We build farm drones and sell them through dealers. Growers on steep or roadless land want a folding four-rotor agricultural drone that carries goods in a rope sling when its spray tank is out.

1. Carry 20 kg in the sling for 10 minutes of flight on one battery.
2. Full lift at least 1.6 times the loaded weight, for gusts and braking.
3. No more than 35 kg with its battery and without its load, so that two people can lift it.
4. Fold by hand, without tools, to no more than 950 mm wide, 1,100 mm long and 850 mm high, to fit a pickup.
5. Stand on an 8 degree slope at every step of folding, with or without its battery.
6. Take our battery: 51.8 V, 28 Ah, 140 A (280 A for seconds), 254 by 116 by 350 mm, 10 kg. Its socket is at the back. It must go in and out from above in gloves, and never connect the wrong way round.
7. Leave a clear opening from above, at least 240 by 340 mm, for the spray tank.
8. Give the pilot a camera view from level to straight down.
9. Live outdoors with rain, dust, fertiliser and hosing down.
10. Let a dealer change a blade, motor or complete arm with hand tools.
11. We expect to sell 1,000 a year at a middle price. Cost matters, but growers pay for a machine that can be mended.
12. We are a metalworking and moulding firm. We have no composite lay-up. Our moulding shop runs no carbon-filled plastics, and thick solid sections come out of it with voids.

# The design

## Fifty kilograms for ten minutes

I budget 30 kg for the drone, so it hovers at 50 kg, or 123 N a rotor. Full thrust is set at 1.8 times that, 221 N.

The battery holds 51.8 V × 28 Ah = 1.45 kWh. A loaded hover at 6 kW for 0.17 h takes 1.02 kWh, which leaves 30% in reserve. That power needs large, slow rotors, and they shape everything else.

| Choice | Taken | Alternative | Why it loses |
|---|---|---|---|
| Rotor | 1,270 mm | 900 mm | Hover power goes as 1/diameter: 8.5 kW, so 1.02 kWh lasts 7 minutes |
| Frame | two rails round an open bay | one central spine | it would cross the tank's opening |
| Fold | pins leaning 8 degrees | upright pins | 675 mm arms on hinges 624 mm apart would lie in the same place |
| | | arms swinging straight down | 675 mm doesn't fit under a deck at 470 mm |
| Blades | folding | rigid rotor | on a folded arm it would reach 635 mm past the motor, about 1.9 m in all |

The motors stand 1,484 mm apart across and 1,455 mm lengthwise, so neighbouring discs clear each other by at least 185 mm.

## Rails round the tank

Two 35 by 60 by 1.5 mm tubes, 280 mm apart, carry everything. One rotor's lift bends a rail by at most 221 N × 0.73 m = 161 N m, or about 38 MPa.

Across the drone, the arm's moment must not twist the thin rail. The bracket screws therefore run through the rail into the cross beam's screw ports. With 43 mm between the upper and lower pairs, 221 N × 0.60 m gives about 1.5 kN a screw. Spacers and sleeves keep the bolts from crushing the tube.

## Arms that fold past each other

Because the pins lean, the front motors rise 150 mm as they fold and the rear ones drop 150 mm. The arms then pass, and snap into clips on the rails.

At full thrust an arm puts 221 N × 0.675 m = 149 N m across its 12 mm pin. The fork takes this as 2.0 kN at each arm, 9 mm from the bush's middle. That is 18 N m, or 108 MPa in the pin.

The lean also turns part of the lift about the pin. With the motor's reaction that makes 149 × 0.11 + 12 = 28 N m on a front arm. A hook 40 mm from the pin holds it with about 710 N. Its face is a 7 degree wedge, which locks itself if friction exceeds 0.12. A thumb screw drives it home and blocks the lever, so grease can't release it.

## What each drive needs and has

| Axis | Needed | Available |
|---|---|---|
| Rotor, loaded hover | 6.8 N m at 1,580 rpm | 8 N m rated |
| Rotor, full thrust | 12.2 N m at 2,120 rpm | 15 N m peak |
| Motor supply | 26 A, 65 A peak | controller 60 A, 120 A peak |
| Battery | 4 × 26 = 104 A, budgeted as 6,000 W / 51.8 V = 116 A; 4 × 65 = 260 A peak | 140 A, 280 A for seconds |
| Camera tilt | 55 g at under 20 mm: 0.01 N m | 0.1 N m |

The motors drive directly, without gears. Two 6003 bearings carry each rotor. Lift passes from the shaft's retainer through the bearings to a circlip in the carrier.

## Blades this shop can mould

The root must be 15.8 mm thick, and one solid shot would leave voids. So a glass-filled nylon spar is moulded first and the blade is moulded over it, which leaves about 5 mm of each shot at the root. I estimate 17 MPa in the shank in a loaded hover and 26 at full thrust, still to be tested.

Each blade turns on a shoulder screw between two plates. Two disc springs give the friction, and spinning pulls the blades straight. Blades are paired to 0.05 g m, which leaves 0.00005 × 222² = 2.5 N turning at full speed.

## A sling between the skids

Cross ropes join the skids, and the load hangs from their middle. With a 10 degree sag, the ropes pull each skid with 20 × 9.81 / (2 sin 10°) = 565 N, mostly inward. As a beam between its bends, the 25 by 2 mm skid then bears 91 N m, or 118 MPa, and about 210 at full lift. A 1.5 mm wall would bear 148 and 266, over the 240 MPa that 6061-T6 is sure to hold. Two struts tie the hoops together. The front one stands in the ground radar's view, so the radar is set to ignore echoes from the first half metre.

The load hangs 95 mm ahead of the middle and the battery sits 239 mm behind it, so they largely balance: 1.9 against 2.4 kg m.

## Battery and wiring

The pack drops down two tapered guides onto a blade socket, and a sprung latch clicks in. Two posts meet the pack before the blades do, and stop one that is turned round.

Two 25 mm² leads feed a board in the tail, and 8 mm² pairs go on to the arms. The front pairs run in conduits inside the rails. Waves in the arm leads give slack for folding and for drawing out the couplers. Each kind of signal port has its own number of ways.

## Pieces and how they are made

| Pieces | Material | Process and what it asks |
|---|---|---|
| Rails, bay member, sleeves | 6061-T6 | sawn; rails and bay member drilled in a jig |
| Cross beams, rail spacers | 6063-T6 | one extrusion with screw ports |
| Hinge brackets | 6061-T6 | extruded channel, milled |
| Knuckles, motor mounts, controller covers, carriers, bells, leg sockets | A380 | die-cast with draft; fits machined |
| Hinge pins | 42CrMo4 | turned, plated |
| Motor shafts; retainers | stainless 420; 303 | turned; shafts hardened and ground |
| Latch levers, battery latch, rotor plates | 7075-T6 | laser-cut, machined |
| Skid hoops, struts | 6061-T6 tube | bent; ends pressed flat |
| Blades, spars, trays, clips, pads | PA6-GF30 (tail tray V0) | moulded |
| Covers | ASA | moulded in colour |
| Battery cradle, camera angles | 5052-H32 | laser-cut, bent |
| Battery guides | acetal | sawn, milled |
| Foot pads, guard rings | EPDM | moulded; cut from tube |

Arm tubes are bought in carbon, 50 by 46 mm, as we have no lay-up. Motor kits, controllers, bearings, sensors and connectors are also bought.

## Assembly and repair

Rails are filled with conduits, spacers and sleeves, then bolted to beams and brackets. Cradle and skids follow, then complete arms, trays with their boards, rotor heads and battery.

Four screws free a rotor head as one unit. An arm comes off with its hinge pin, once its three couplers are drawn from the tube's root. The motor has couplers of its own.

## Against the brief

The model below still lacks the stiffer arms, lock switches and savings in mass asked for here. I won't release it without all three.

1. 20 kg for 10 minutes: the energy suffices by calculation, 7.1 kW × 0.17 h = 1.21 of 1.45 kWh at the estimated 36 kg, but the current isn't shown to (see 6); to be flown.
2. Lift: not shown. It is 1.8 times at the budgeted 30 kg, but 1.61 at the estimated 36 kg and 1.64 at the 35 kg limit, too close for an estimated thrust. The drone must get lighter or the rotors stronger; to be tested on a thrust stand.
3. Mass: **missed** by my estimate, and to be weighed. The budget is 30 kg, but the pieces come to about 34.7 kg and the cables to 1.3 kg. At 36 kg lift would be 1.61 times the weight, the battery's reserve 17%, and a loaded hover would draw 137 of its 140 A. At least 1 kg must come out, and as much again as stiffer arms and switches add; where has to be worked out.
4. Folded: met, about 830 by 990 by 750 mm. The rear blades set the width, as they stand off to pass the front clips.
5. Slope: met by calculation, estimated at 10 degrees, or 9 without the battery, if the front arms fold first and open last. In the wrong order, with the battery out and only the rear arms folded, skids 71 mm shorter at the front would let it tip at about 3 degrees. With the weight at most 0.5 m up, 0.5 × tan 8° = 70 mm, so the longer skids hold it even if the estimated 3 degrees prove to be none. Until a tilt test confirms it, the drone needs a label.
6. Battery: met for fit and the way round; handle and latch are to be tried in gloves. Current isn't shown: 137 of 140 A in a loaded hover at 36 kg and 260 of 280 A at full thrust, and more as the voltage sags. Savings in mass and measured rotor power have to settle it.
7. Tank opening: met, 269 by 369 mm between the rail caps, bay member and nose cover.
8. Camera: met, 15 degrees up to 90 down.
9. Weather: to be tested. Gaskets, grommets and sealed bearings protect it, and trays and motor pods drain.
10. Repair: met with hand tools, but blades must be replaced in matched pairs.
11. Price: not costed. The many casting and moulding tools weigh heavily at 1,000 a year, so the cost of pieces and tools has to be worked out before release.
12. Shop limits: met, with two-shot blades and bought tubes.

Weak spots, all still open:

- Loaded hover is 26 turns a second, inside the 25 to 30 Hz that I estimate for the arm's first bending mode. Blade pairing must keep the shaking small. Stiffer arms must also lift that mode to about 39 Hz, a tenth clear of both the 35 turns a second of full thrust and the two blades' 2 × 26 × √(36/50) = 44 beats a second in an empty hover; tube and hinge have to be worked out and tap-tested for it, with nothing left under the mass limit.
- Warm, moist blades may flutter from about 2,750 rpm, against 2,120 at full thrust. That speed has to be confirmed from the nylon's stiffness in that state and by a spin test, and the blade stiffened if it proves lower.
- Nothing senses the arm locks. The pilot must check them. Switches on each arm must keep all motors from starting until its hook is on the catch pin and its thumb screw is home; their wiring past the hinge has to be worked out.

design.py (build123d, millimetres) builds the pieces and their assembly, and ends with product, the parts list, where each made piece names the folder of its shop programs. Its other words: bodies: what moves as one, the first standing still; joins: how the copies of a body hold; joints: a tree, each at 0 in the pose drawn; stops: copies that meet at the end of a range; springs: their two ends; cables: drawn only; order: each copy with the way it comes from, and how far; show: about six seconds of the product at work; carries: the load of its use; yearly: how many are made in a year; spec: the ratings, loads, sizes and flows of such a product; drives: what moves each axis; tools: tool points with their payload; balances: it walks, flies, swims or balances. Part 1 of 4:

FILE: design.py
"""Folding agricultural quadcopter of the 20 litre class, tank out, rigged with a cargo sling."""
from functools import cache
from math import asin, atan2, cos, degrees, radians, sin, sqrt, tan

from build123d import *


# Layout: x to the right, y to the nose
DECK_Z = 470  # middle of rails and arm tubes
HINGE_X, HINGE_Y = 210, 312
ARM_ANGLE, ARM_L = 38, 675
HINGE_CANT = 8  # the pins lean forward, so front arms fold up and rear arms down
FOLD = 120
TUBE_SKEW = degrees(asin(sin(radians(ARM_ANGLE)) * sin(radians(HINGE_CANT))))  # keeps the open arm level
OPEN_ANGLE = degrees(atan2(sin(radians(ARM_ANGLE)) * cos(radians(HINGE_CANT)), cos(radians(ARM_ANGLE))))
ROTOR_R = 635
CORNERS = {"front right": (1, 1), "front left": (-1, 1), "rear left": (-1, -1), "rear right": (1, -1)}
ROTOR_ANGLE = {"front right": -52, "front left": 15, "rear left": 44.5, "rear right": 32}
CLEAR = {3: 3.4, 4: 4.5, 5: 5.5, 6: 6.6}  # clearance holes
PITCH = {3: 0.5, 4: 0.7, 5: 0.8, 6: 1, 8: 1.25}
PILOT = {2.9: 2.4, 4.2: 3.4}  # holes for thread-forming screws

# Rails and beams
RAIL_W, RAIL_H, RAIL_WALL, RAIL_R = 35, 60, 1.5, 2.5
RAIL_BREAK = 0.4  # chamfer of the sawn ends and the open holes
BAY_W = 280
RAIL_X, RAIL_OUT = (BAY_W + RAIL_W) / 2, BAY_W / 2 + RAIL_W
RAIL_TOP, RAIL_BOTTOM = DECK_Z + RAIL_H / 2, DECK_Z - RAIL_H / 2
BEAM_Y, BEAM_W, BEAM_H, BEAM_WEB, BEAM_FLANGE = 322, 40, 55, 2, 4
RAIL_L = 2 * BEAM_Y + BEAM_W
PORT_Y, PORT_Z, PORT_D, PORT_TAP = 14, 21.5, 5, 22  # screw ports of the beam profile
CRUSH_D, CRUSH_WALL, CRUSH_HOLE = 8, 1, 8.2  # spacers and sleeves keep the bolts from crushing rails and tubes
SPACER_L = RAIL_W - 2 * RAIL_WALL - 0.06  # faced to a push fit in each lot of tube
SHORT_SLEEVE, LONG_SLEEVE = RAIL_W - RAIL_WALL, RAIL_H - RAIL_WALL
BAY_MEMBER_Y, BAY_MEMBER_T, BAY_HOLE, BAY_HOLE_X, ACCESS_D = -159, 10, 25, (37, 69, 101), 11
BAY_MEMBER_Z = DECK_Z + PORT_Z
WAY_D, GROMMET_X, MAIN_X, MAIN_WAY_D = 25, 75, 18, 20  # cable ways
CONDUIT_W, CONDUIT_H, CONDUIT_WALL, CONDUIT_L, NOTCH_PLAY = 11, 29, 0.8, 609, 0.5
CONDUIT_X = (BAY_W + CONDUIT_W) / 2 + RAIL_WALL
RAIL_BUSH_L, BRACKET_BUSH_L = 2.7, 9.5
TRAY_SCREW_X = (42, 112)
SOCKET_SCREW_X, SOCKET_W, SOCKET_D = 37, 90, 24
TANK_SCREW_Y, SEAT_Y, SEAT_SIZE = -5, -84, (35, 40, 14)
CAP_Y, CAP_SIZE, CAP_SCREW = -160, (46, 98, 7), 34

# Root bracket, about its hinge pin
BRACKET_BACK, BRACKET_BASE = RAIL_OUT - HINGE_X, 7
FORK_GAP, FORK_RAW, FORK_H, FORK_R = 66, 65, 82, 20
BRACKET_Y0, BRACKET_Y1, FORK_MILLED_X = -32, 35, -22
PIN_D, PIN_PLAY, PIN_HEAD, PIN_HEAD_H, PIN_FLATS, PIN_THREAD = 12, 0.04, 19, 4, 16, 14
PIN_GRIP = FORK_H - 0.1  # the nut springs the fork in until it seats on the shoulder, so that the pin is fast in it
CATCH, CATCH_D, CATCH_HOLE, CATCH_LOBE = (18, 40), 10, 9.97, 11  # along and beside the open arm

# Knuckle and latch, about the hinge pin, x along the arm
EAR_R, EAR_IN, EAR_OUT, EAR_STOCK = 17, 25.4, 31.9, 0.5
BUSH_D, BUSH_L, BUSH_FLANGE, BUSH_SEAT = 14, 9, 20, 24
HEAD_W, HEAD_END = 56, 54
SLEEVE_D, SLEEVE_FROM, SLEEVE_TO, SLEEVE_BORE, THROAT_D = 58, 21, 105, 50.15, 40
TUBE_D, TUBE_WALL, TUBE_FROM, TUBE_TO = 50, 2, 26, 622
ROOT_BOLT, BOLT_SEAT, SPOT_D = 73, LONG_SLEEVE / 2, 12
LEVER_Z, LEVER_T, LUG_GAP, LUG_T = 8.3, 10, 10.4, 4.7
LEVER_PIVOT, LEVER_PIN_D, LEVER_PIN_HOLE, LEVER_BORE, LEVER_LIFT = (72, 40), 6, 5.98, 6.1, 10
HOOK_WEDGE, HOOK_TIP, HOOK_Y = 7, 37.5, 48  # the hook is a self-locking wedge, with travel left for scatter and wear
STOP_LEAN, STOP_CUTTER, STOP_RUN = 15, 14, (-3, 11)  # the stop faces lean, so that the wedge takes up the hinge's play too
REST_X, REST_Y = 39, 32.25  # with the arm folded the lever rests on this ledge, 3 degrees past shut
LOCK_X, LOCK_PAD, LOCK_SPOT, LOCK_L, LOCK_HEAD, LOCK_OPEN = 87, 31, 37.5, 25, (20, 4), 1440  # the thumb screw drives the wedge home with 560 N and blocks the lever
LOCK_RUNOUT, LOCK_TAP_END = 3, 51  # the thread's run-out under the head stays clear of the lever, which is tapped through
SPRING_X, SPRING_SEAT, SPRING_FITTED, SPRING_FREE, SPRING_D, SPRING_WIRE, SPRING_POCKET = 97, 29.4, 15, 20.5, 7.2, 0.9, 7.8  # 17 N
HOOK_FACE = [(CATCH[0] - CATCH_D / 2 / cos(radians(HOOK_WEDGE)) + (y - CATCH[1]) * tan(radians(HOOK_WEDGE)), y) for y in (HOOK_TIP, HOOK_Y)]
LEVER_OUTLINE = [(*HOOK_FACE[0], 0), (*HOOK_FACE[1], 3), (25, HOOK_Y, 3), (36, 34, 6), (80, 33.5, 10), (90, 37, 10), (106, 37, 10), (170, 45, 2), (170, 51, 2),
                 (110, 48, 40), (72, 49, 40), (28, 56.5, 30), (-3, 56.5, 1), (-3, 54, 1), (11.6, HOOK_TIP, 0)]  # x, y, corner radius

# Stowage clips
GUARD_AT, GUARD_D, GUARD_L, RUBBER_GRIP = 215, 58, 40, 0.97  # rubber sleeves are stretched 3% onto their tubes
CLIP_W, CLIP_WALL, CLIP_BORE, CLIP_MOUTH, CLIP_BOLT = 32, 4.5, 59, 53.5, 19.5

# Motor mount, about the rotor's axis, z from the middle of the tube
POD_D, POD_H, POD_WALL, POD_DRAFT, COVER_H, LID_WALL = 120, 29, 2.5, 3, 31, 1.7
NECK_END, NECK_W, NECK_H, MOUNT_BOLT_X, CLAMP_GAP = -122, 98, 28, -86, 0.4
SADDLE_X, SADDLE_Y, NOSE_LUG = (-106, -66), 33.5, (41, 49)
CLAMP_SCREWS = [(x, s * y) for x, y in ((SADDLE_X[0], SADDLE_Y), (SADDLE_X[1], SADDLE_Y), NOSE_LUG) for s in (1, -1)]
CLAMP_BOSS, COVER_BOSS = 9, 6
PAD_D, PAD_Z, CAST_STOCK = 76, 30, 0.5
MOTOR_PCD, PILOT_D, PILOT_Z = 62, 42, 24
PHASE_R, PHASE_ANGLES = 48, (-15, 0, 15)
ESC_X, ESC_SIZE, ESC_EAR = 2, (58, 66, 20), 39
POD_WEEPS = [(s * 46, s * 4.5) for s in (1, -1)]  # between the fins at both ends of the floor, so that it drains with the arm open or folded

# Motor
HUB_D, HUB_TOP, LIP_D = 44, 60, 31
BEARING_D, BEARING_W, SHAFT_D, RING_D = 35, 10, 17, 22.8
BEARING_Z, BEARING_SEAT, JOURNAL_D = (26, 46), 34.98, 17.005  # N6 and k5
CIRCLIP_Z, CIRCLIP_D, CIRCLIP_GROOVE = BEARING_Z[1] + BEARING_W, 37, 1.6
RIM_D, RIM_Z, SHOULDER_D, FOOT_TOP = 86, 37, 89, 45
STATOR_D, STATOR_Z, STATOR_H, TEETH, MAGNETS = 120, 40, 18, 36, 42
MOTOR_D, YOKE_BORE, YOKE_Z, BELL_Z, SPIGOT_Z = 132, 127, 36, 69, 65
BELL_HUB_D, BELL_TOP, NOSE_D, NOSE_TOP, BELL_BORE = 66, 87, 22, 61, 16.97
SHAFT_END, SHAFT_HEAD, SHAFT_HEAD_H, SHAFT_TAP, SHAFT_DRILL, RETAINER_T = 26.4, 22, 4, 16, 20, 3

# Rotor head and blades
PLATE_T, PLATE_GAP, PLATE_END_R, PLATE_SIDE_R, HUB_SCREW = 4, 22, 19, 9, (11, 24)
SPACER_SEAT, SPACER_SINK = 10.15, 1.5  # the spacers stand in both plates, so that the head comes off whole
PIVOT_R, PIVOT_D, ROOT_D, ROOT_T, BLADE_WASHER_T, BLADE_FOLD = 42, 10, 40, 15.8, 2, 92
EYE_CORE, EYE_BORE, EYE_BUSH = 11, 11.93, (12, PIVOT_D + 0.04, 15)
DISC_T, DISC_FITTED = 0.8, (PLATE_GAP - ROOT_T - 2 * BLADE_WASHER_T) / 2  # two disc springs in series, 2.7 high when free and 1.6 when flat, press with 500 N
BLADE_Z = BELL_TOP + PLATE_T + PLATE_GAP / 2 + DISC_FITTED
# radius, leading edge, trailing edge, pitch angle, thickness, rise
BLADE_ROWS = [(50, 17, -15, 0, 14.7, -1.3), (75, 19, -23, 8, 14.5, -1.9), (105, 22, -37, 16, 12.5, -1.2), (150, 23, -44, 19.5, 9.8, 0), (220, 23, -41, 18.5, 8.2, 1), (300, 23, -36, 16, 7.1, 2),
              (390, 23, -29, 13.5, 5.8, 4), (480, 22, -23, 12, 4.5, 6), (550, 20, -19, 11, 3.5, 8), (595, 14, -17, 10, 2.7, 9), (620, 6, -16, 9.5, 2.2, 9.5), (ROTOR_R, -4, -15, 9.5, 1.6, 10)]
BLADE_CAMBER, BLADE_EDGE = 0.04, 0.8
SPAR_SHARE, SPAR_LEAD, SPAR_TRAILS = 0.36, 0.09, (0.8, 0.78, 0.75, 0.7, 0.62, 0.55, 0.45)  # shares of the blade's thickness and of its chord, row by row
SPAR_EYE, SPAR_HUB, PIP_D, PIP_ROWS = 33, 18, 4, (3, 5, 6)

# Covers: right half of the rim in plan, lean of the wall that ends at each corner and of the last, three corners of each facet
COVER_WALL, COVER_EDGE_R, COVER_HALF = 2.3, 4, 174.5
TRAY_WALL, GASKET_T, GASKET_FITTED, GASKET_W = 2.2, 5, 3.2, 6
COVER_Z = RAIL_TOP + TRAY_WALL + GASKET_FITTED
INSIDE_R, BOSS_ROOT_R = 1.2, 0.6  # inside corners of covers and trays: half the wall, and a quarter at the bosses
BLEND_R = 2  # at the feet of domes and spine
GATE_POCKET_W, GATE_POCKET_H, GATE_LEDGE, GATE_LAND = 13, 3, 2, 1.4  # each cover's gate is sunk in its rim, and a land seals behind it
NOSE_RIM, NOSE_LEAN = [(55, 284), (COVER_HALF, 204), (COVER_HALF, 451), (57, 516)], [8, 9, 4, 9, 9]
NOSE_FACETS = [((0, 296, 86), (60, 296, 86), (54, 512, 26)), ((60, 296, 86), (172, 449, 21), (54, 512, 26)), ((84, 288, 80), (172, 216, 38), (172, 300, 57))]
DOME_X, DOME_Y, DOME_D, DOME_Z, PEDESTAL_H = 141, 300, 46, 78, 24
SCALLOP_X, SCALLOP_Z, SCALLOP_SLOPE, SCALLOP_LEAN = 107, 65, 0.09, 20  # each dome stands in a scallop
RIDGE_EDGE = ((62, 296, 90), (52, 512, 28.5))
RIDGE_FACETS = [((0, 296, 90), *RIDGE_EDGE), (*RIDGE_EDGE, (80, 296, 82))]
TAIL_RIM, TAIL_LEAN = [(133, -301), (133, -214), (COVER_HALF, -214), (COVER_HALF, -426), (57, -473)], [2, 2, 30, 5, 24, 22]
TAIL_FACETS = [((0, -301, 52), (0, -452, 50), (112, -301, 48)), ((112, -301, 48), (112, -425, 46), (172, -301, 37)), ((133, -290, 46), (172, -290, 40), (133, -222, 22))]
SPINE_W, SPINE_Z = 106, 55
SPINE_EDGE = ((SPINE_W / 2, -301, SPINE_Z), (SPINE_W / 2, -452, SPINE_Z - 2))
SPINE_FACETS = [((0, -301, SPINE_Z), *SPINE_EDGE), (*SPINE_EDGE, (SPINE_W / 2 + 5, -301, SPINE_Z - 5))]
GROOVE_X, GROOVE_END, GROOVE_D, GROOVE_SLOPE = 110, -390, 14, 0.015  # two grooves run out toward the tail
NOSE_SCREWS = [(100, 282), (-100, 282), (156, 400), (-156, 400), (0, 497)]
TAIL_SCREWS = [(150, -356), (-150, -356), (135, -406), (-135, -406), (0, -BEAM_Y), (0, -441)]

# Trays and what they hold
NOSE_TUB, NOSE_DEPTH = [(138, 343), (138, 432), (50, 482)], 68
TAIL_TUB, TAIL_DEPTH = [(112, -343), (112, -418), (102, -428)], 100
COAMING_H, WEEP_D, WEEP_X, WEEP_Y = 10, 3, 98, (354, 408)  # a coaming keeps seepage out of each tub, and weep holes drain it
TUB_DRAFT, STANDOFF, GROMMET_PANEL, GROMMET_FITTED = 2, 8, 2, 1.5  # the tubs press the grommets' flanges from 2 to 1.5
POWER_BOARD, POWER_Y, BOARD_R, VOLTS = (190, 66, 2), -385, 3, 51.8
POWER_HOLES = [(i * x, j * 27) for x in (38, 89) for i in (1, -1) for j in (1, -1)]
ARM_SOCKET_X, ARM_POLE_Y, MAIN_SOCKET_Y = {"front": 67, "rear": 81}, 5.45, 4
AUX_PORT, DATA_PORT, MAIN_POST, ARM_POST = (-58.5, -25), (-MAIN_X, 25), 8.2, 4.8
HUB_BOARD, HUB_Y, HUB_ROW = (190, 36, 1.6), 369, 12.5
HUB_HOLES = [(90, -6), (-90, -6), (23, HUB_ROW), (-23, HUB_ROW), (0, -HUB_ROW)]
# Each kind of port has its own number of ways, so that a plug fits only where its volts are.
PLUG_WAYS, PLUG_H = {"Data plug": 3, "Signal plug": 4, "Throttle plug": 5, "Supply plug": 6, "Controller plug": 12}, 10
SENSOR_PORTS = {"receiver": -55, "ground radar": -33, "front radar": -11, "camera": 11, "servo": 33, "radio": 55}
MOTOR_PORTS = {"front right": 82, "rear right": 60, "front left": -82, "rear left": -60}
HUB_PORTS = {"supply": (-38, HUB_ROW, "Supply plug"), "flight controller": (0, HUB_ROW, "Controller plug"),
             **{name: (x, HUB_ROW, "Throttle plug") for name, x in MOTOR_PORTS.items()}, **{name: (x, -HUB_ROW, "Signal plug") for name, x in SENSOR_PORTS.items()}}
# name: middle, size, distance of each ear's screw from the middle
MODULES = {"Flight controller": ((0, 416), (62, 42, 18), 36), "Radio link": ((92, 412), (40, 34, 14), 25), "Satellite receiver": ((-92, 412), (40, 34, 14), 25), "Front radar": ((0, 462), (60, 14, 38), 35)}
GROUND_RADAR = ((-80, 396), (50, 50, 14), 30)
FLOOR_WAYS = {"servo": (52, 397), "camera": (45, 391), "video": (46, 399), "ground radar": (-58, 440)}
FLOOR_GROMMETS = [(48, 395), FLOOR_WAYS["ground radar"]]
CAMERA_Y, CAMERA_DROP, CAMERA_SIZE, CAMERA_SCREW_X = 440, 32, (54, 26, 24), 14
SERVO_D, SERVO_FROM, SERVO_TO, HORN_X, SERVO_SCREW, HORN_SCREW = 28, 36, 56, 31.5, 9, 6
BRACKET_T, BRACKET_W, FOOT_END, FOOT_SCREW = 1.5, 32, 78, (70, 10)

# Battery
BATTERY_W, BATTERY_D, BATTERY_H = 254, 116, 350
BATTERY_Y, BATTERY_Z, HANDLE_SCREW_X = -239, 250, 70
HANDLE_GAP, HANDLE_H, HANDLE_FOOT, HANDLE_TAP = 32, 42, 4, 10  # room for a gloved hand
BUMPER_Z, BUMPER_H, BUMPER_X, FINGER_WELL, PANEL_Y = 308, 34, 56, (45, -22), 35
CHANNEL_W, CHANNEL_D, SOCKET_TOP = 96, 22, 499  # the socket rides in a channel of the battery's back
GUIDE_W, GUIDE_T, GUIDE_Z, GUIDE_L, GUIDE_SCREWS = 30, 15, 260, 200, (290, 380)
GUIDE_TAPER, GUIDE_SLOT_W, GUIDE_SLOTS = (9, 40), 18, [(48, 102), (138, 160)]
POST_X, POST_D, POST_H = 39, 7, 24  # the socket's posts meet the pack before its blades do, and stop one that is the wrong way round
CRADLE_T, CRADLE_W, CRADLE_R, CRADLE_TOP, CRADLE_BOLT_Y, CRADLE_BOLT_Z = 2, 100, 3, 464, 23, 451
CRADLE_SLOT, CRADLE_SLOT_Y, CRADLE_SLOT_Z, CRADLE_HOLE, CRADLE_HOLE_X, CRADLE_LIP = (160, 24), 28, 350, 64, (-80, 0, 80), (240, 15)
SLIDE_T, SLIDE_H, SLIDE_TIP, SLIDE_RAMP, SLIDE_TAB, SLIDE_TRAVEL = 10, 13, -29, 8, (6, 30), 8.5  # the sprung latch, from the middle of the bay member's top
SLIDE_Z, SLIDE_POCKET, SLIDE_SPRING = BAY_MEMBER_Z + BAY_MEMBER_T / 2, (6.6, 14), (6, 0.7, 29.5)  # spring: outside, wire, free length
SLIDE_FITTED = SLIDE_POCKET[1] + SLIDE_TRAVEL
HOUSING_WALL, HOUSING_FOOT, HOUSING_MOUTH, HOUSING_PLAY, HOUSING_SCREW = 3, 3.5, -19, 0.3, (13, -11)
MOUTH_LEAN = 4  # the mould's halves shut on each other across the tunnel's mouth

# Landing gear: corners of the right hoop's centre line
LEG_D, LEG_WALL, LEG_BEND, FOOT_D, FOOT_L = 25, 2, 50, 37, 40
HEEL_L, HEEL_W, HEEL_WRAP = 62, 20, 66  # each pad's heel fills the room under its bend, so that the skid bears to its very end
LEG_Y, LEG_BOLT, LEG_FLANGE, LEG_SOCKET_L, LEG_BORE, LEG_CROSS, LEG_SEAT = 268, 26, 6.5, 44, 25.1, 32, 16.8
LEG_SLIT, LEG_SLIT_L, LEG_FLOAT = 1.5, 35, 7  # the cross bolt clamps the slit socket; wide bolt holes take up the hoop's spread
LEG_TOP = RAIL_BOTTOM - LEG_FLANGE
HOOP = [(RAIL_X, LEG_Y, LEG_TOP), (RAIL_X, LEG_Y, 352), (230, 360, 298), (192, 345, FOOT_D / 2), (186, -352, FOOT_D / 2), (RAIL_X, -LEG_Y, 352), (RAIL_X, -LEG_Y, LEG_TOP)]
STRUT_D, STRUT_WALL, STRUT_FLAT, STRUT_END, STRUT_Z = 20, 1.5, 24, 8.5, {"front": 86, "rear": 215}
SADDLE_L, SADDLE_BOLT, SADDLE_EAR, SADDLE_GAP, DRAIN_D, DRAIN_IN = 32, 23, 5.5, 0.5, 3, 48
ROPE_D, STRAP_W, STRAP_T, RAIL_LASHING_Y, SKID_LASHING_Y, WRAP_D = 6, 35, 4.5, 140, 95, 37
SLING_STAY = [(170, 245, 40), (64, 203, 3)]
CARGO_LINE = [(-70, 62), (-277, -34), (-522, -108), (-673, -17), (-814, -37), (-885, -4)]
WHIP_AT, WHIP_LEAN, WHIP_L = (160, -388), 17, 215

UP, DOWN = (Align.CENTER, Align.CENTER, Align.MIN), (Align.CENTER, Align.CENTER, Align.MAX)


def both_sides(points):
    """Points and their mirror images in x."""
    return [(s * p[0], *p[1:]) for p in points for s in (1, -1)]


def grid(dx, dy, x=0, y=0):
    return [(x + i * dx, y + j * dy) for i in (1, -1) for j in (1, -1)]


def polar(r, angle):
    return r * cos(radians(angle)), r * sin(radians(angle))


def peg(d, z0, z1, draft=0, at=(0, 0)):
    """A round of diameter d at z0 that narrows by its draft toward z1."""
    foot, h = Plane((*at, z0), x_dir=(1, 0, 0), z_dir=(0, 0, z1 - z0)), abs(z1 - z0)
    return Solid.make_cone(d / 2, d / 2 - h * tan(radians(draft)), h, foot) if draft else Solid.make_cylinder(d / 2, h, foot)


def crowned(body, radius):
    """A round with its top edge rounded."""
    return body.fillet(radius, body.edges().sort_by(Axis.Z)[-1:])


def rod(d, start, way, length):
    return Solid.make_cylinder(d / 2, length, Plane(start, z_dir=way))


def turned(profile):
    """A body of revolution about z from (radius, z) corners."""
    with BuildPart() as body:
        with BuildSketch(Plane.XZ):
            Polygon(*profile, align=None)
        revolve(axis=Axis.Z)
    return body.part


def ring(outside, bore, z0, z1, edge=0):
    with BuildPart() as body:
        with BuildSketch(Plane.XY.offset(z0)):
            Circle(outside / 2)
            Circle(bore / 2, mode=Mode.SUBTRACT)
        extrude(amount=z1 - z0)
        if edge:
            chamfer(body.edges().filter_by(GeomType.CIRCLE), edge)
    return body.part


def inset_outline(half, insets):
    """The whole outline from its right half, each side moved inward by its own amount."""
    points = [Vector(p) for p in half] + [Vector(-x, y) for x, y in half[::-1]]
    moves = list(insets) + list(insets[-2:0:-1])
    hand = 1 if sum(a.cross(b).Z for a, b in zip(points, points[1:] + points[:1])) > 0 else -1
    normals = [Vector(0, 0, hand).cross(p - points[k - 1]).normalized() for k, p in enumerate(points)]
    corners = []
    for p, a, b, u, v in zip(points, normals, normals[1:] + normals[:1], moves, moves[1:] + moves[:1]):
        c = a.dot(b)
        q = p + (a * (u - c * v) + b * (v - c * u)) / (1 - c * c)
        corners.append((q.X, q.Y))
    return corners[::hand]


def rounded_outline(corners):
    """A face from corners (x, y, radius)."""
    with BuildSketch() as outline:
        Polygon(*[c[:2] for c in corners], align=None)
        for x, y, r in corners:
            if r:
                fillet(outline.vertices().sort_by_distance((x, y, 0))[0], r)
    return outline.sketch


def point(place, *xyz):
    return (place * Pos(*xyz)).position


def way(place, *xyz):
    return point(place, *xyz) - place.position


def facing(at, z, x=None):
    """A place whose z axis points along z."""
    return Plane(at, x_dir=x, z_dir=z).location


def bracket_place(sx, sy):
    return facing((sx * HINGE_X, sy * HINGE_Y, DECK_Z), PIN_AXIS * sx * sy, (sx, 0, 0))


def on_hoop(leg, side, y=None, z=None):
    """The place on a straight of the hoop at that y or z, with its z axis along the tube."""
    a, b = (Vector(side * p[0], *p[1:]) for p in HOOP[leg:leg + 2])
    along = (b - a).normalized()
    at = a + along * ((z - a.Z) / along.Z if y is None else (y - a.Y) / along.Y)
    return facing(at, along, Vector(1, 0, 0) - along * along.X)


def foot_place(end, side):
    """Where the skid runs into its front or rear bend: x on along the skid, z toward the bend's centre."""
    leg, corner, other = (Vector(side * p[0], *p[1:]) for p in (HOOP[2:5] if end > 0 else HOOP[5:2:-1]))
    along, up = (corner - other).normalized(), (leg - corner).normalized()
    return facing(corner - along * LEG_BEND * tan(radians(along.get_angle(up)) / 2), up - along * up.dot(along), along)


PIN_AXIS = Vector(0, sin(radians(HINGE_CANT)), cos(radians(HINGE_CANT)))
TUBE_IN_KNUCKLE = (bracket_place(1, 1) * Rot(Z=OPEN_ANGLE)).inverse() * Pos(HINGE_X, HINGE_Y, DECK_Z) * Rot(Z=ARM_ANGLE)
CATCH_IN_BRACKET = tuple(point(Rot(Z=OPEN_ANGLE), *CATCH, 0))[:2]
STOP_PLACE = Pos(CATCH) * Rot(Z=STOP_LEAN) * Pos(X=CATCH_D / 2)
BRACKET_BOLTS = [point(bracket_place(1, 1).inverse(), RAIL_OUT + BRACKET_BASE, y, z) for y, z in grid(PORT_Y, PORT_Z, BEAM_Y, DECK_Z)]
BRACKET_WAY = point(bracket_place(1, 1).inverse(), RAIL_OUT + BRACKET_BASE, BEAM_Y, DECK_Z)
FOLDED_TUBE = bracket_place(1, 1) * Rot(Z=OPEN_ANGLE - FOLD) * TUBE_IN_KNUCKLE
CLIP_AT, FOLDED_WAY = point(FOLDED_TUBE, GUARD_AT, 0, 0), way(FOLDED_TUBE, 1, 0, 0)
CLIP_AXIS = Vector(0, FOLDED_WAY.Y, FOLDED_WAY.Z).normalized()
CLIP_FOOT_X, CLIP_FOOT_Y = RAIL_OUT - CLIP_AT.X, (CLIP_AT.Z - DECK_Z) / CLIP_AXIS.Y
STRUT_LEG = {"front": 2, "rear": 4}


def clip_place(sx, sy):
    return facing((sx * CLIP_AT.X, sy * CLIP_AT.Y, DECK_Z + sy * (CLIP_AT.Z - DECK_Z)), CLIP_AXIS * sx * sy, (sx, 0, 0))


def clip_bolts(sy):
    return [point(clip_place(1, sy), CLIP_FOOT_X, CLIP_FOOT_Y + s * CLIP_BOLT, 0) for s in (1, -1)]


def strut_bolt(end):
    return point(on_hoop(STRUT_LEG[end], 1, z=STRUT_Z[end]), -SADDLE_BOLT, 0, 0)


# ---------------------------------------------------------------- Skin

def faceted(rim, leans, facets, inset, top=100):
    """A solid with leaning walls and flat facets on top; with an inset, the room inside it."""
    with BuildPart() as body:
        for z in (-10, top):
            with BuildSketch(Plane.XY.offset(z)):
                Polygon(*inset_outline(rim, [z * tan(radians(a)) + inset / cos(radians(a)) for a in leans]), align=None)
        loft(ruled=True)
        for corners in facets:
            for side in (1, -1):
                a, b, c = (Vector(side * x, y, z) for x, y, z in corners)
                normal = (b - a).cross(c - a).normalized()
                normal *= 1 if normal.Z > 0 else -1
                if side > 0 or abs(normal.X) > 1e-6:
                    split(bisect_by=Plane(a - normal * inset, z_dir=normal), keep=Keep.BOTTOM)
    return body.part


def creases(shape, least=25, rim=0):
    """Edges above the rim whose two faces meet at more than the least angle."""
    normals = {}
    for face in shape.faces():
        for edge in face.edges():
            normals.setdefault(edge, []).append(face.normal_at())
    return [e for e, (a, b) in normals.items() if a.get_angle(b) > least and e.bounding_box().max.Z > rim + 1]


def crest(rim, leans, facets, inset, low, top=100):
    """The raised middle of a cover; the room inside it has round corners."""
    with BuildPart() as body:
        add(faceted(rim, leans, facets, inset + 0.6, top))
        split(bisect_by=Plane.XY.offset(low))
        if inset == COVER_WALL:
            fillet(creases(body.part, 20, low), INSIDE_R)
    return body.part


@cache
def nose_body(inset=0.0):
    with BuildPart() as nose:
        add(faceted(NOSE_RIM, NOSE_LEAN, NOSE_FACETS, inset))
        fillet(creases(nose.part, 20), COVER_EDGE_R - inset)
        add(crest(NOSE_RIM, NOSE_LEAN, RIDGE_FACETS, inset, 15))
        with BuildSketch(Plane((0, DOME_Y, SCALLOP_Z - inset), x_dir=(1, 0, 0), z_dir=(0, -1, SCALLOP_SLOPE))) as scallops:
            with Locations(*both_sides([(DOME_X + DOME_D, 0)])):
                Trapezoid(2 * (DOME_X + DOME_D - SCALLOP_X + inset * tan(radians(45 - SCALLOP_LEAN / 2))), 20, 90 + SCALLOP_LEAN, align=(Align.CENTER, Align.MIN))
            fillet(scallops.vertices().group_by(Axis.Y)[0], INSIDE_R + inset)
        extrude(amount=70, both=True, mode=Mode.SUBTRACT)
        for side in (1, -1):  # domes over the satellite antennas
            add(Pos(side * DOME_X, DOME_Y) * Rot(Z=90 - 90 * side) * crowned(peg(DOME_D - 2 * inset, DOME_Z - 26, DOME_Z - inset, 8), 5 - inset))
            if not inset:
                fillet(nose.edges(Select.NEW), BLEND_R)
    return nose.part


@cache
def tail_body(inset=0.0):
    with BuildPart() as tail:
        add(faceted(TAIL_RIM, TAIL_LEAN, TAIL_FACETS, inset, 60))
        fillet(creases(tail.part, 18), COVER_EDGE_R - inset)
        add(crest(TAIL_RIM, TAIL_LEAN, SPINE_FACETS, inset, 40, 60))
        if not inset:
            fillet(tail.edges(Select.NEW).sort_by(SortBy.LENGTH)[-2:], BLEND_R)
        ends = both_sides([(GROOVE_X, GROOVE_END, roof(TAIL_FACETS, GROOVE_X, GROOVE_END) + GROOVE_D / 2 + 0.1)])
        add([rod(GROOVE_D + 2 * inset, at, (0, 1, -GROOVE_SLOPE), 95) for at in ends], mode=Mode.SUBTRACT)
    return tail.part


def blade_point(row, s, side, hand):
    """On the section at a share s of the chord: upper face (side 1), camber line (0) or lower face (-1)."""
    r, lead, trail, angle, thick, rise = row
    y = lead + (trail - lead) * s
    half = 5 * thick * (0.2969 * sqrt(s) - 0.126 * s - 0.3516 * s**2 + 0.2843 * s**3 - 0.1036 * s**4) + BLADE_EDGE / 2 * s  # NACA four-digit form
    return Vector(r - PIVOT_R, hand * y, rise + y * tan(radians(angle)) + 4 * BLADE_CAMBER * (lead - trail) * s * (1 - s) + side * half)


@cache
def blade_foil(hand):
    shares = [(k / 8) ** 2 for k in range(9)]
    sections = []
    for row in BLADE_ROWS:
        upper, lower = ([blade_point(row, s, side, hand) for s in shares] for side in (1, -1))
        sections.append(Wire([*(Edge.make_spline(p, parameters=list(range(9))) for p in (upper[::-1], lower)), Edge.make_line(lower[-1], upper[-1])]))
    return Solid.make_loft(sections)


@cache
def make_battery():
    top, back = BATTERY_H, -BATTERY_D / 2
    with BuildPart() as battery:
        with BuildSketch():
            RectangleRounded(BATTERY_W, BATTERY_D, 12)
        extrude(amount=top)
        chamfer(battery.edges().group_by(Axis.Z)[-1], 5)
        chamfer(battery.edges().group_by(Axis.Z)[0], 3)
        with BuildSketch(Plane.XY.offset(BUMPER_Z)):  # seat of the bumpers
            RectangleRounded(BATTERY_W + 2, BATTERY_D + 2, 13)
            RectangleRounded(BATTERY_W - 4, BATTERY_D - 4, 10, mode=Mode.SUBTRACT)
            Rectangle(2 * BUMPER_X, 2 * BATTERY_D, mode=Mode.SUBTRACT)
        extrude(amount=BUMPER_H, mode=Mode.SUBTRACT)
        with Locations((0, back, 0)):
            Box(CHANNEL_W, 2 * CHANNEL_D, SOCKET_TOP - BATTERY_Z + 1, align=UP, mode=Mode.SUBTRACT)
        with Locations((0, back + 9, SOCKET_TOP - BATTERY_Z)):  # contacts for the socket's blades
            with GridLocations(8, 0, 8, 1):
                Box(1.6, 12.6, 17, align=UP, mode=Mode.SUBTRACT)
            with Locations(*both_sides([(POST_X, 0)])):
                Cylinder(POST_D / 2 + 0.3, POST_H + 2, align=UP, mode=Mode.SUBTRACT)
        for side in (1, -1):  # grooves for the guides, with flared mouths
            with BuildSketch(Plane.YZ.offset(side * BATTERY_W / 2)):
                Rectangle(GUIDE_W + 0.8, GUIDE_L + 20, align=(Align.CENTER, Align.MIN))
                Trapezoid(GUIDE_W + 8, 10, 65, align=(Align.CENTER, Align.MIN))
            extrude(amount=4.5, both=True, mode=Mode.SUBTRACT)
        with Locations((0, -back, SLIDE_Z - BATTERY_Z - 1)):  # pocket for the latch
            Box(SLIDE_T + 6, 20, SLIDE_H + 3, align=UP, mode=Mode.SUBTRACT)
        with Locations((0, -back, 25)):  # cooling grooves
            with GridLocations(16, 0, 13, 1):
                Box(7, 5, 150, align=UP, mode=Mode.SUBTRACT)
        with BuildSketch(Plane.XY.offset(top)):  # finger wells
            with Locations(*both_sides([FINGER_WELL])):
                RectangleRounded(56, 32, 6)
        extrude(amount=-14, mode=Mode.SUBTRACT)
        with Locations(*both_sides([(HANDLE_SCREW_X, 0, top)])):
            Hole(2, HANDLE_TAP)
        with Locations((18, PANEL_Y, top)):  # switch and charge lamps
            Cylinder(6, 2, align=UP)
        with Locations((-10, PANEL_Y, top)):
            with GridLocations(9, 0, 4, 1):
                Box(5, 9, 1, align=UP)
    return battery.part


@cache
def make_battery_handle():
    with BuildPart() as handle:
        with BuildSketch(Plane.XZ):
            arch, opening = [(106, 0, 0), (106, 3, 0), (76, 6, 6), (58, HANDLE_H, 14)], [(60, 0, 0), (50, HANDLE_GAP, 8)]
            for half, mode in ((arch, Mode.ADD), (opening, Mode.SUBTRACT)):
                add(rounded_outline(half + [(-x, z, r) for x, z, r in half[::-1]]), mode=mode)
        extrude(amount=14, both=True)
        with BuildSketch():
            Polygon((-106, -4), (-76, -5), (-70, -12), (70, -12), (76, -5), (106, -4), (106, 4), (76, 5), (44, 13), (-44, 13), (-76, 5), (-106, 4), align=None)
        extrude(amount=HANDLE_H, mode=Mode.INTERSECT)
        with BuildSketch():  # bezel of the switch panel
            with Locations((0, 28)):
                RectangleRounded(72, 46, 5)
            with Locations((0, PANEL_Y)):
                RectangleRounded(58, 18, 3, mode=Mode.SUBTRACT)
            Rectangle(148, 16)
        extrude(amount=2)
        with BuildSketch():  # liners of the finger wells
            with Locations(*both_sides([FINGER_WELL])):
                RectangleRounded(56, 32, 6)
        extrude(amount=-14)
        with BuildSketch():
            with Locations(*both_sides([(FINGER_WELL[0], FINGER_WELL[1] - 0.5)])):
                RectangleRounded(52, 27, 4)
        extrude(amount=-12, mode=Mode.SUBTRACT)
        with Locations(*both_sides([(HANDLE_SCREW_X, 0, HANDLE_H)])):
            CounterBoreHole(CLEAR[4] / 2, 4, HANDLE_H - HANDLE_FOOT, depth=HANDLE_H)
    return handle.part


@cache
def make_battery_bumper():
    with BuildPart() as bumper:
        with BuildSketch():
            RectangleRounded(BATTERY_W + 2, BATTERY_D + 2, 13)
            RectangleRounded(BATTERY_W - 4, BATTERY_D - 4, 10, mode=Mode.SUBTRACT)
        extrude(amount=BUMPER_H)
        split(bisect_by=Plane.YZ.offset(BUMPER_X))
    return bumper.part


def hoop(side):
    with BuildPart() as tube:
        with BuildLine() as path:
            FilletPolyline(*[(side * x, y, z) for x, y, z in HOOP], radius=LEG_BEND)
        with BuildSketch(Plane((side * HOOP[0][0], *HOOP[0][1:]))):
            Circle(LEG_D / 2)
            Circle(LEG_D / 2 - LEG_WALL, mode=Mode.SUBTRACT)
        sweep(path=path.wire())
        for y in (LEG_Y, -LEG_Y):
            add(rod(CLEAR[6], (side * RAIL_X, y - LEG_D, RAIL_BOTTOM - LEG_CROSS), (0, 1, 0), 2 * LEG_D), mode=Mode.SUBTRACT)
    return tube.part


@cache
def make_right_hoop():
    return hoop(1)


@cache
def make_left_hoop():
    return hoop(-1)


@cache
def blade_body(hand):
    """Solid from root to tip: the shank bears 17 MPa in a loaded hover and 26 at full thrust."""
    top, rim = ROOT_T / 2, ROOT_D / 2
    with BuildPart() as root:
        add(peg(ROOT_D, 0, top, 2))
        with BuildSketch():  # land of the gate
            with Locations((1.95 - rim, 0)):
                Rectangle(4, 8)
        extrude(amount=top / 2, taper=0.6)
        mirror(about=Plane.XY)
    with BuildPart() as part:
        add(blade_foil(hand))
        add(root.part)
    return part.part


@cache
def spar_body(hand):
    """The first shot. Its hub and pips hold it in the blade's mould; they are overlong here"""
    sections = []
    for row, trail in zip(BLADE_ROWS, SPAR_TRAILS):
        shares = (SPAR_LEAD, (SPAR_LEAD + trail) / 2, trail)
        sections.append(Wire.make_polygon([blade_point(row, s, side * SPAR_SHARE, hand) for side in (1, -1) for s in shares[::side]]))
    with BuildPart() as spar:
        add([peg(SPAR_EYE, 0, SPAR_SHARE * ROOT_T / 2, 1), peg(SPAR_HUB, 0, ROOT_T, 1)])
        mirror(about=Plane.XY)
        add(Solid.make_loft(sections, ruled=True))
        for k in PIP_ROWS:
            x, y, z = blade_point(BLADE_ROWS[k], 0.22, 0, hand)
            add(peg(PIP_D, z - ROOT_T / 2, z + ROOT_T / 2, at=(x - PIP_D, y)))
    return spar.part


@cache
def spar_moulding(hand):
    with BuildPart() as part:
        add(spar_body(hand))
        add(blade_body(hand), mode=Mode.INTERSECT)
        add([peg(EYE_CORE, 0, side * ROOT_T, -1) for side in (1, -1)], mode=Mode.SUBTRACT)
    return part.part


def spar(hand):
    with BuildPart() as part:
        add(spar_moulding(hand))
        Hole(EYE_BORE / 2, ROOT_T)
    return part.part


def blade(hand):
    """Moulded over a spar of the same nylon, so that neither shot is thick enough to leave voids in the root"""
    with BuildPart() as part:
        add(blade_body(hand))
        add(spar_body(hand), mode=Mode.SUBTRACT)
    return part.part


@cache
def make_anticlockwise_spar():
    return spar(1)


@cache
def make_clockwise_spar():
    return spar(-1)


@cache
def make_anticlockwise_blade():
    return blade(1)


@cache
def make_clockwise_blade():
    return blade(-1)


# ---------------------------------------------------------------- Covers and trays

def roof(facets, x, y):
    """Height of a cover's outside above its rim."""
    heights = []
    for tier in (facets, SPINE_FACETS if facets is TAIL_FACETS else RIDGE_FACETS):
        planes = [(Vector(a), (Vector(b) - Vector(a)).cross(Vector(c) - Vector(a))) for a, b, c in tier]
        heights.append(min(a.Z - (n.X * (abs(x) - a.X) + n.Y * (y - a.Y)) / n.Z for a, n in planes))
    return max(heights)


def boss_end(facets, x, y):
    return round(roof(facets, x, y)) - 17


def gate_place(rim, leans):
    """On the rim's underside at the back of the gate's pocket, with y outward."""
    tip = Vector(0, rim[-1][1])
    out = tip.normalized()
    return facing(tip - out * (GATE_LEDGE + GATE_POCKET_H * tan(radians(leans[-1]))), (0, 0, 1), (out.Y, 0, 0))


def gate_block(grow=0, high=GATE_POCKET_H, draft=5):
    """The gate's pocket, or, grown, the land round it."""
    with BuildPart() as block:
        with BuildSketch():
            with Locations((0, -grow)):
                RectangleRounded(GATE_POCKET_W + 2 * grow, 10, 0.5 + 1.5 * grow, align=(Align.CENTER, Align.MIN))
        extrude(amount=high, taper=draft)
    return block.part


def cover(body, rim, leans, facets, screws):
    gate = gate_place(rim, leans)
    with BuildPart() as shell:
        add(body())
        add(body(COVER_WALL) - gate * gate_block(GATE_LAND, 14, -1), mode=Mode.SUBTRACT)
        split(bisect_by=Plane.XY)
        add(gate * gate_block(), mode=Mode.SUBTRACT)
        for x, y in screws:
            low, high = boss_end(facets, x, y), roof(facets, x, y)
            add(peg(8, low, high + 2, -1, (x, y)) & body(1.0))
            fillet(shell.edges(Select.NEW), BOSS_ROOT_R)
            add(peg(PILOT[4.2], low, low + 14.5, 0.6, (x, y)), mode=Mode.SUBTRACT)
    return shell.part


@cache
def make_nose_cover():
    return cover(nose_body, NOSE_RIM, NOSE_LEAN, NOSE_FACETS, NOSE_SCREWS)


@cache
def make_tail_cover():
    return cover(tail_body, TAIL_RIM, TAIL_LEAN, TAIL_FACETS, TAIL_SCREWS)


def plan(half, inset, radius):
    return rounded_outline([(x, y, radius) for x, y in inset_outline(half, [inset] * (len(half) + 1))])


def gasket(rim):
    with BuildPart() as seal:
        with BuildSketch():
            add(plan(rim, 0, COVER_EDGE_R))
            add(plan(rim, GASKET_W, 2), mode=Mode.SUBTRACT)
        extrude(amount=GASKET_T)
    return seal.part


@cache
def make_nose_gasket():
    return gasket(NOSE_RIM)


@cache
def make_tail_gasket():
    return gasket(TAIL_RIM)


def tub(half, depth, inset):
    with BuildPart() as body:
        with BuildSketch(Plane.XY.offset(TRAY_WALL)):
            add(plan(half, inset, 12 - inset))
        with BuildSketch(Plane.XY.offset(inset - depth)):
            lean = (depth + TRAY_WALL - inset) * tan(radians(TUB_DRAFT))
            add(plan(half, inset + lean, 12 - inset - lean))
        loft(ruled=True)
        fillet(body.edges().group_by(Axis.Z)[0], 4 - inset)
    return body.part


def coaming(half):
    with BuildPart() as wall:
        for inset, taper, mode in ((0, 1, Mode.ADD), (TRAY_WALL, -TUB_DRAFT, Mode.SUBTRACT)):
            with BuildSketch(Plane.XY.offset(TRAY_WALL)):
                add(plan(half, inset, 12 - inset))
            extrude(amount=COAMING_H, taper=taper, mode=mode)
    return wall.part


def tower(facets, x, y):
    """A tower that reaches up to a boss of the cover, the well in which its screw sits, and the well's floor."""
    seat = COVER_Z - RAIL_TOP + boss_end(facets, x, y)
    return peg(13, seat + 1.5, TRAY_WALL, -2, (x, y)), peg(9, seat - TRAY_WALL, -1, -2, (x, y)), seat - TRAY_WALL


def pedestals(inset):
    return [crowned(peg(53 - 2 * inset, 0, PEDESTAL_H - inset, 6, at), INSIDE_R + TRAY_WALL - inset) for at in both_sides([(DOME_X, DOME_Y)])]


def ears(middle, size, reach):
    return [(middle[0] + s * reach, middle[1]) for s in (1, -1)]


def tub_mouths(end, places):
    return [facing((x, end * (RAIL_L / 2 + GROMMET_FITTED), DECK_Z - RAIL_TOP), (0, end, 0)) for x in places]


def tub_ways(end, places):
    return [at * peg(WAY_D + 0.2, -2.5, 5.5, 1) for at in tub_mouths(end, places)]


NOSE_WAYS, TAIL_WAYS = (GROMMET_X, -GROMMET_X), (GROMMET_X, -GROMMET_X, MAIN_X, -MAIN_X)
NOSE_BOSSES = [(x, HUB_Y + y) for x, y in HUB_HOLES] + [at for module in MODULES.values() for at in ears(*module)]
CAMERA_BOSSES = [(FOOT_SCREW[0], CAMERA_Y + s * FOOT_SCREW[1]) for s in (1, -1)]
HANGERS = CAMERA_BOSSES + ears(*GROUND_RADAR)
TAIL_BOSSES = [(x, POWER_Y + y) for x, y in POWER_HOLES]


def boss_holes(floor, bosses):
    return [peg(PILOT[2.9], floor + STANDOFF, floor - 0.6, 0.6, at) for at in bosses]


def bolt_domes(end, inset):
    """Closed domes over the heads of the leg bolts; in the nose, the pedestals cover one pair."""
    rows = [LEG_Y - LEG_BOLT - 1] + [LEG_Y + LEG_BOLT - 1] * (end < 0)
    return [crowned(peg(19.5 - 2 * inset, 0, 9.5 - inset, 2, at), INSIDE_R + TRAY_WALL - inset) for at in both_sides([(RAIL_X, end * y) for y in rows])]


def tray(end, rim, half, depth, facets, screws, bosses, ways):
    floor = TRAY_WALL - depth
    with BuildPart() as part:
        extrude(plan(rim, 0, COVER_EDGE_R), TRAY_WALL, dir=(0, 0, 1))
        add([tub(half, depth, 0)] + [at * peg(31, 0, 2.5, -10) for at in tub_mouths(end, ways)] + bolt_domes(end, 0))
        add(tub(half, depth, TRAY_WALL), mode=Mode.SUBTRACT)
        add(coaming(half))
        add([peg(WEEP_D, floor, -depth, -3, at) for at in both_sides([(WEEP_X, end * y) for y in WEEP_Y])], mode=Mode.SUBTRACT)
        for at in screws:
            outside, well, top = tower(facets, *at)
            add(outside)
            add([well, peg(CLEAR[4], top, top + TRAY_WALL, 0, at), peg(8.4, top + TRAY_WALL, top + 5, -10, at)], mode=Mode.SUBTRACT)
        pads = both_sides([(x, end * BEAM_Y) for x in TRAY_SCREW_X])
        add([peg(11, 0, (BEAM_H - RAIL_H) / 2, 5, at) for at in pads])
        add([peg(CLEAR[4] + 0.2, -3, TRAY_WALL, 1, at) for at in pads], mode=Mode.SUBTRACT)
        add([peg(6.6, floor, floor + STANDOFF, 1.5, at) for at in bosses])
        add(boss_holes(floor, bosses), mode=Mode.SUBTRACT)
        add(tub_ways(end, ways) + bolt_domes(end, TRAY_WALL), mode=Mode.SUBTRACT)
    return part.part


def roots(shape, z):
    """The inside corners where walls and bosses stand on the level face at z."""
    face = shape.faces().filter_by(Plane.XY).filter_by_position(Axis.Z, z - 0.01, z + 0.01).sort_by(SortBy.AREA)[-1]
    feet = {edge for wall in shape.faces() if (wall.center(CenterOf.MASS).Z - z) * face.normal_at().Z > 0.1 for edge in wall.edges()}
    return [edge for wire in face.inner_wires() for edge in wire.edges() if edge in feet]


def hanger_holes():
    return [peg(PILOT[2.9], -NOSE_DEPTH, 8.7 - NOSE_DEPTH, 0.6, at) for at in HANGERS]


@cache
def make_nose_tray():
    floor = TRAY_WALL - NOSE_DEPTH
    with BuildPart() as part:
        add(tray(1, NOSE_RIM, NOSE_TUB, NOSE_DEPTH, NOSE_FACETS, NOSE_SCREWS, NOSE_BOSSES, NOSE_WAYS))
        add(pedestals(0))
        add(pedestals(TRAY_WALL), mode=Mode.SUBTRACT)
        add([peg(6.6, floor, floor + 7.6, 1.5, at) for at in HANGERS])
        add(hanger_holes(), mode=Mode.SUBTRACT)
        for at in FLOOR_GROMMETS:
            add([peg(WAY_D + 0.1, -NOSE_DEPTH, floor, 1, at), peg(34, -NOSE_DEPTH, floor - GROMMET_PANEL, 30, at)], mode=Mode.SUBTRACT)
        fillet(roots(part.part, 0) + roots(part.part, TRAY_WALL), INSIDE_R)
        fillet(roots(part.part, floor), BOSS_ROOT_R)
    return part.part


@cache
def make_tail_tray():
    with BuildPart() as part:
        add(tray(-1, TAIL_RIM, TAIL_TUB, TAIL_DEPTH, TAIL_FACETS, TAIL_SCREWS, TAIL_BOSSES, TAIL_WAYS))
        add(peg(CLEAR[6], 0, TRAY_WALL, 0, WHIP_AT), mode=Mode.SUBTRACT)
        fillet(roots(part.part, 0) + roots(part.part, TRAY_WALL), INSIDE_R)
        fillet(roots(part.part, TRAY_WALL - TAIL_DEPTH), BOSS_ROOT_R)
    return part.part


# ---------------------------------------------------------------- Frame

CRADLE_BOLTS = [(BATTERY_Y + s * CRADLE_BOLT_Y, CRADLE_BOLT_Z) for s in (1, -1)]
CROSS_BOLTS = [(p.Y, p.Z) for end in (1, -1) for p in clip_bolts(end)] + CRADLE_BOLTS
LEG_BOLTS = [end * LEG_Y + s * LEG_BOLT for end in (1, -1) for s in (1, -1)]
BAY_BOLTS = [(BAY_MEMBER_Y + s * PORT_Y, PORT_Z) for s in (1, -1)]

def rail_holes(side):
    """Start, way, diameter and depth of each hole of a rail."""
    inward, down, x, z = (-side, 0, 0), (0, 0, -1), side * RAIL_W / 2, RAIL_H / 2
    across = [(y, 0, WAY_D) for y in (BEAM_Y, -BEAM_Y)]
    across += [(y, h, CLEAR[6]) for y, h in grid(PORT_Y, PORT_Z, BEAM_Y) + grid(PORT_Y, PORT_Z, -BEAM_Y) + BAY_BOLTS]
    across += [(y, h - DECK_Z, CLEAR[5]) for y, h in CROSS_BOLTS]
    holes = [((x, y, h), inward, d, RAIL_W + d / 2) for y, h, d in across]
    holes += [((x, y, h), inward, ACCESS_D, 7) for y, h in BAY_BOLTS]
    holes += [((-x, y, h - DECK_Z), (side, 0, 0), CRUSH_HOLE, 6) for y, h in CROSS_BOLTS]
    holes += [((0, y, z), down, d, depth) for d, depth in ((CLEAR[5], RAIL_H + 3), (CRUSH_HOLE, 6)) for y in LEG_BOLTS]
    holes += [((0, y, z), down, PILOT[4.2], 5) for y in (TANK_SCREW_Y, SEAT_Y, CAP_Y + CAP_SCREW, CAP_Y - CAP_SCREW)]
    return holes


def rail(side):
    with BuildPart() as part:
        with BuildSketch(Plane.XZ):
            RectangleRounded(RAIL_W, RAIL_H, RAIL_R)
            RectangleRounded(RAIL_W - 2 * RAIL_WALL, RAIL_H - 2 * RAIL_WALL, RAIL_R - RAIL_WALL, mode=Mode.SUBTRACT)
        extrude(amount=RAIL_L / 2, both=True)
        chamfer([edge for end in part.faces().filter_by(Plane.XZ) for edge in end.outer_wire().edges()], RAIL_BREAK)
        add([rod(d, at, along, depth) for at, along, d, depth in rail_holes(side)], mode=Mode.SUBTRACT)
        flank = part.faces().sort_by(Axis.X, reverse=side > 0)[0]
        chamfer([edge for edge in flank.edges().filter_by(GeomType.CIRCLE) if abs(edge.radius - ACCESS_D / 2) < 0.01], RAIL_BREAK)
    return part.part


@cache
def make_right_rail():
    return rail(1)


@cache
def make_left_rail():
    return rail(-1)


@cache
def make_short_sleeve():
    return ring(CRUSH_D, CRUSH_D - 2 * CRUSH_WALL, 0, SHORT_SLEEVE)


@cache
def make_long_sleeve():
    return ring(CRUSH_D, CRUSH_D - 2 * CRUSH_WALL, 0, LONG_SLEEVE)


def beam_profile():
    with BuildSketch() as room:
        Rectangle(BEAM_W - 2 * BEAM_WEB, BEAM_H - 2 * BEAM_FLANGE)
        with Locations(*grid(PORT_Y + 5, PORT_Z + 5)):
            RectangleRounded(21, 21, 5.5, mode=Mode.SUBTRACT)
    with BuildSketch() as profile:
        RectangleRounded(BEAM_W, BEAM_H, 2)
        add(room.sketch, mode=Mode.SUBTRACT)
        with Locations(*grid(PORT_Y, PORT_Z)):
            Circle(PORT_D / 2, mode=Mode.SUBTRACT)
    return profile.sketch


def beam_holes(kind):
    """Start, way, diameter and depth of each hole in a cross beam; 4 is tapped."""
    down, top, face = (0, 0, -1), BEAM_H / 2, BEAM_W / 2
    end, ways = (1, [GROMMET_X]) if kind == "front" else (-1, [GROMMET_X, MAIN_X])
    holes = [(at, down, 4, 8) for at in both_sides([(x, 0, top) for x in TRAY_SCREW_X])]
    holes += [(at, (0, -end, 0), WAY_D, 10) for at in both_sides([(x, end * face, 0) for x in ways])]
    if kind == "rear":
        holes += [(at, (0, -1, 0), d, 8) for x, d in ((MAIN_X, MAIN_WAY_D), (SOCKET_SCREW_X, PILOT[4.2])) for at in both_sides([(x, face, 0)])]
        holes += [((0, 0, top), down, ACCESS_D, BEAM_H + 5)]  # the driver's way to a screw of the tail cover
    return holes


def beam(kind):
    with BuildPart() as part:
        with BuildSketch(Plane.YZ):
            add(beam_profile())
        extrude(amount=BAY_W / 2, both=True)
        add([rod(6, (s * BAY_W / 2, y, z), (-s, 0, 0), PORT_TAP) for y, z in grid(PORT_Y, PORT_Z) for s in (1, -1)], mode=Mode.SUBTRACT)
        add([rod(d, at, along, depth) for at, along, d, depth in beam_holes(kind)], mode=Mode.SUBTRACT)
    return part.part


@cache
def make_front_beam():
    return beam("front")


@cache
def make_rear_beam():
    return beam("rear")


@cache
def make_bay_member():
    with BuildPart() as bar:
        Box(BAY_W, BEAM_W, BAY_MEMBER_T)
        add([rod(d, (x, y, 0), (-x, 0, 0), depth) for d, depth in ((6, PORT_TAP), (PORT_D, PORT_TAP + 2)) for x, y in grid(BAY_W / 2, PORT_Y)], mode=Mode.SUBTRACT)
        for places, d in (([(x, 0) for x in BAY_HOLE_X], BAY_HOLE), ([HOUSING_SCREW], 4)):
            with Locations(*both_sides(places)):
                Hole(d / 2)
    return bar.part


@cache
def make_rail_spacer():
    with BuildPart() as spacer:
        with BuildSketch(Plane.YZ):
            add(beam_profile())
            with Locations(*grid(PORT_Y, PORT_Z)):
                Circle(CLEAR[6] / 2, mode=Mode.SUBTRACT)
        extrude(amount=SPACER_L / 2, both=True)
        with Locations((-SPACER_L / 2, -BEAM_W / 2, 0)):  # notch for the conduit
            Box(2 * (CONDUIT_W + NOTCH_PLAY), 3 * BEAM_WEB, CONDUIT_H + NOTCH_PLAY, mode=Mode.SUBTRACT)
    return spacer.part


def pad_body(size, inset):
    with BuildPart() as body:
        with BuildSketch():
            RectangleRounded(size[0] - 2 * inset, size[1] - 2 * inset, 7 - inset)
        extrude(amount=size[2] - inset, taper=5)
        fillet(body.edges().group_by(Axis.Z)[-1], 3 - inset)
    return body.part


def pad_wells(size, screws):
    return [peg(9, 2.5, size[2], -3, at) for at in screws]


def pad(size, screws):
    """A hollow pad on the rail's top, with its screws in wells."""
    with BuildPart() as part:
        add(pad_body(size, 0))
        add(pad_body(size, 2), mode=Mode.SUBTRACT)
        add([peg(12.6, 0, size[2] - 1, -3, at) for at in screws])
        add(pad_wells(size, screws) + [peg(CLEAR[4], 0, 2.5, 0, at) for at in screws], mode=Mode.SUBTRACT)
    return part.part


CAP_SCREWS = [(0, CAP_SCREW), (0, -CAP_SCREW)]


@cache
def make_tank_seat():
    return pad(SEAT_SIZE, [(0, 0)])


@cache
def make_rail_cap():
    return pad(CAP_SIZE, CAP_SCREWS)


def clip_holes():
    return [rod(CLEAR[5], (CLIP_FOOT_X - 1, CLIP_FOOT_Y + s * CLIP_BOLT, 0), (1, 0, 0), CLIP_WALL + 2) for s in (1, -1)]


@cache
def make_stowage_clip():
    jaw, foot = (CLIP_BORE + CLIP_WALL) / 2, CLIP_FOOT_X + CLIP_WALL / 2
    lip = degrees(asin((CLIP_MOUTH + CLIP_WALL) / 2 / jaw))
    webs = [((foot, CLIP_FOOT_Y - 27), (foot, CLIP_FOOT_Y + 31)), ((foot, CLIP_FOOT_Y + 31), polar(jaw, 178)), ((foot, CLIP_FOOT_Y - 7), polar(jaw, 250))]
    webs += [(polar(jaw, s * lip), (polar(jaw, lip)[0] + 6, s * (CLIP_MOUTH / 2 + 6))) for s in (1, -1)]  # lead-in lips
    thin = CLIP_W / 2 * tan(radians(1))
    with BuildPart() as clip:
        with BuildSketch(Plane.XZ.rotated((0, 0, lip))):
            with Locations((jaw, 0)):
                Polygon(*[(s * (CLIP_WALL / 2 - thin * abs(k)), s * k * CLIP_W / 2) for s in (1, -1) for k in (-1, 0, 1)], align=None)
        revolve(axis=Axis.Z, revolution_arc=360 - 2 * lip)
        for k, (a, b) in enumerate(webs):
            with BuildSketch():
                SlotCenterPoint((Vector(a) + Vector(b)) / 2, b, CLIP_WALL + (0, -0.6, -0.6, 0.2, 0.2)[k])
            extrude(amount=CLIP_W / 2, both=True, taper=1)
        add(clip_holes(), mode=Mode.SUBTRACT)
    return clip.part


@cache
def make_battery_cradle():
    half, high = BAY_W / 2, CRADLE_TOP - BATTERY_Z + CRADLE_T
    with BuildPart() as cradle:
        with BuildSketch(Plane.XZ):
            add(rounded_outline([(-half, high, 0), (-half, 0, CRADLE_R + CRADLE_T), (half, 0, CRADLE_R + CRADLE_T), (half, high, 0),
                                 (half - CRADLE_T, high, 0), (half - CRADLE_T, CRADLE_T, CRADLE_R), (CRADLE_T - half, CRADLE_T, CRADLE_R), (CRADLE_T - half, high, 0)]))
        extrude(amount=CRADLE_W / 2, both=True)
        with BuildSketch(Plane.YZ.shift_origin((0, 0, CRADLE_T - BATTERY_Z))):
            with Locations(*both_sides([(CRADLE_BOLT_Y, CRADLE_BOLT_Z)])):
                Circle(CLEAR[5] / 2)
            with Locations(*[(0, z) for z in GUIDE_SCREWS]):
                Circle(CLEAR[4] / 2)
            with Locations(*both_sides([(CRADLE_SLOT_Y, CRADLE_SLOT_Z)])):
                SlotOverall(*CRADLE_SLOT, rotation=90)
        extrude(amount=half, both=True, mode=Mode.SUBTRACT)
        with BuildSketch(Plane.YZ):  # lips that stiffen the floor
            edge, low = CRADLE_W / 2 + 2 * CRADLE_T + CRADLE_R, CRADLE_T - CRADLE_LIP[1]
            add(rounded_outline([(0, 0, 0), (edge - CRADLE_T, 0, CRADLE_R), (edge - CRADLE_T, low, 0), (edge, low, 0), (edge, CRADLE_T, CRADLE_R + CRADLE_T), (0, CRADLE_T, 0)]))
            mirror(about=Plane.YZ)
        extrude(amount=CRADLE_LIP[0] / 2, both=True)
        with Locations(*[(x, 0, CRADLE_T) for x in CRADLE_HOLE_X]):
            Hole(CRADLE_HOLE / 2)
    return cradle.part


GUIDE_EDGE = [(GUIDE_W / 2, 0), (GUIDE_W / 2, GUIDE_L - GUIDE_TAPER[1]), (GUIDE_W / 2 - GUIDE_TAPER[0], GUIDE_L)]


@cache
def make_battery_guide():
    with BuildPart() as guide:
        with BuildSketch(Plane.XZ):  # the mitred top leads the battery in
            Polygon((-GUIDE_T, 0), (0, 0), (0, GUIDE_L), (-GUIDE_T, GUIDE_L - GUIDE_T), align=None)
        extrude(amount=GUIDE_W / 2, both=True)
        with BuildSketch(Plane.YZ):  # and so do its tapered edges
            Polygon(*GUIDE_EDGE, *[(-y, z) for y, z in GUIDE_EDGE[::-1]], align=None)
            for low, high in GUIDE_SLOTS:
                SlotCenterPoint((0, (low + high) / 2), (0, high), GUIDE_SLOT_W, mode=Mode.SUBTRACT)
        extrude(amount=-GUIDE_T, mode=Mode.INTERSECT)
        add([rod(PILOT[4.2], (0, 0, z - GUIDE_Z), (-1, 0, 0), GUIDE_T) for z in GUIDE_SCREWS], mode=Mode.SUBTRACT)
    return guide.part
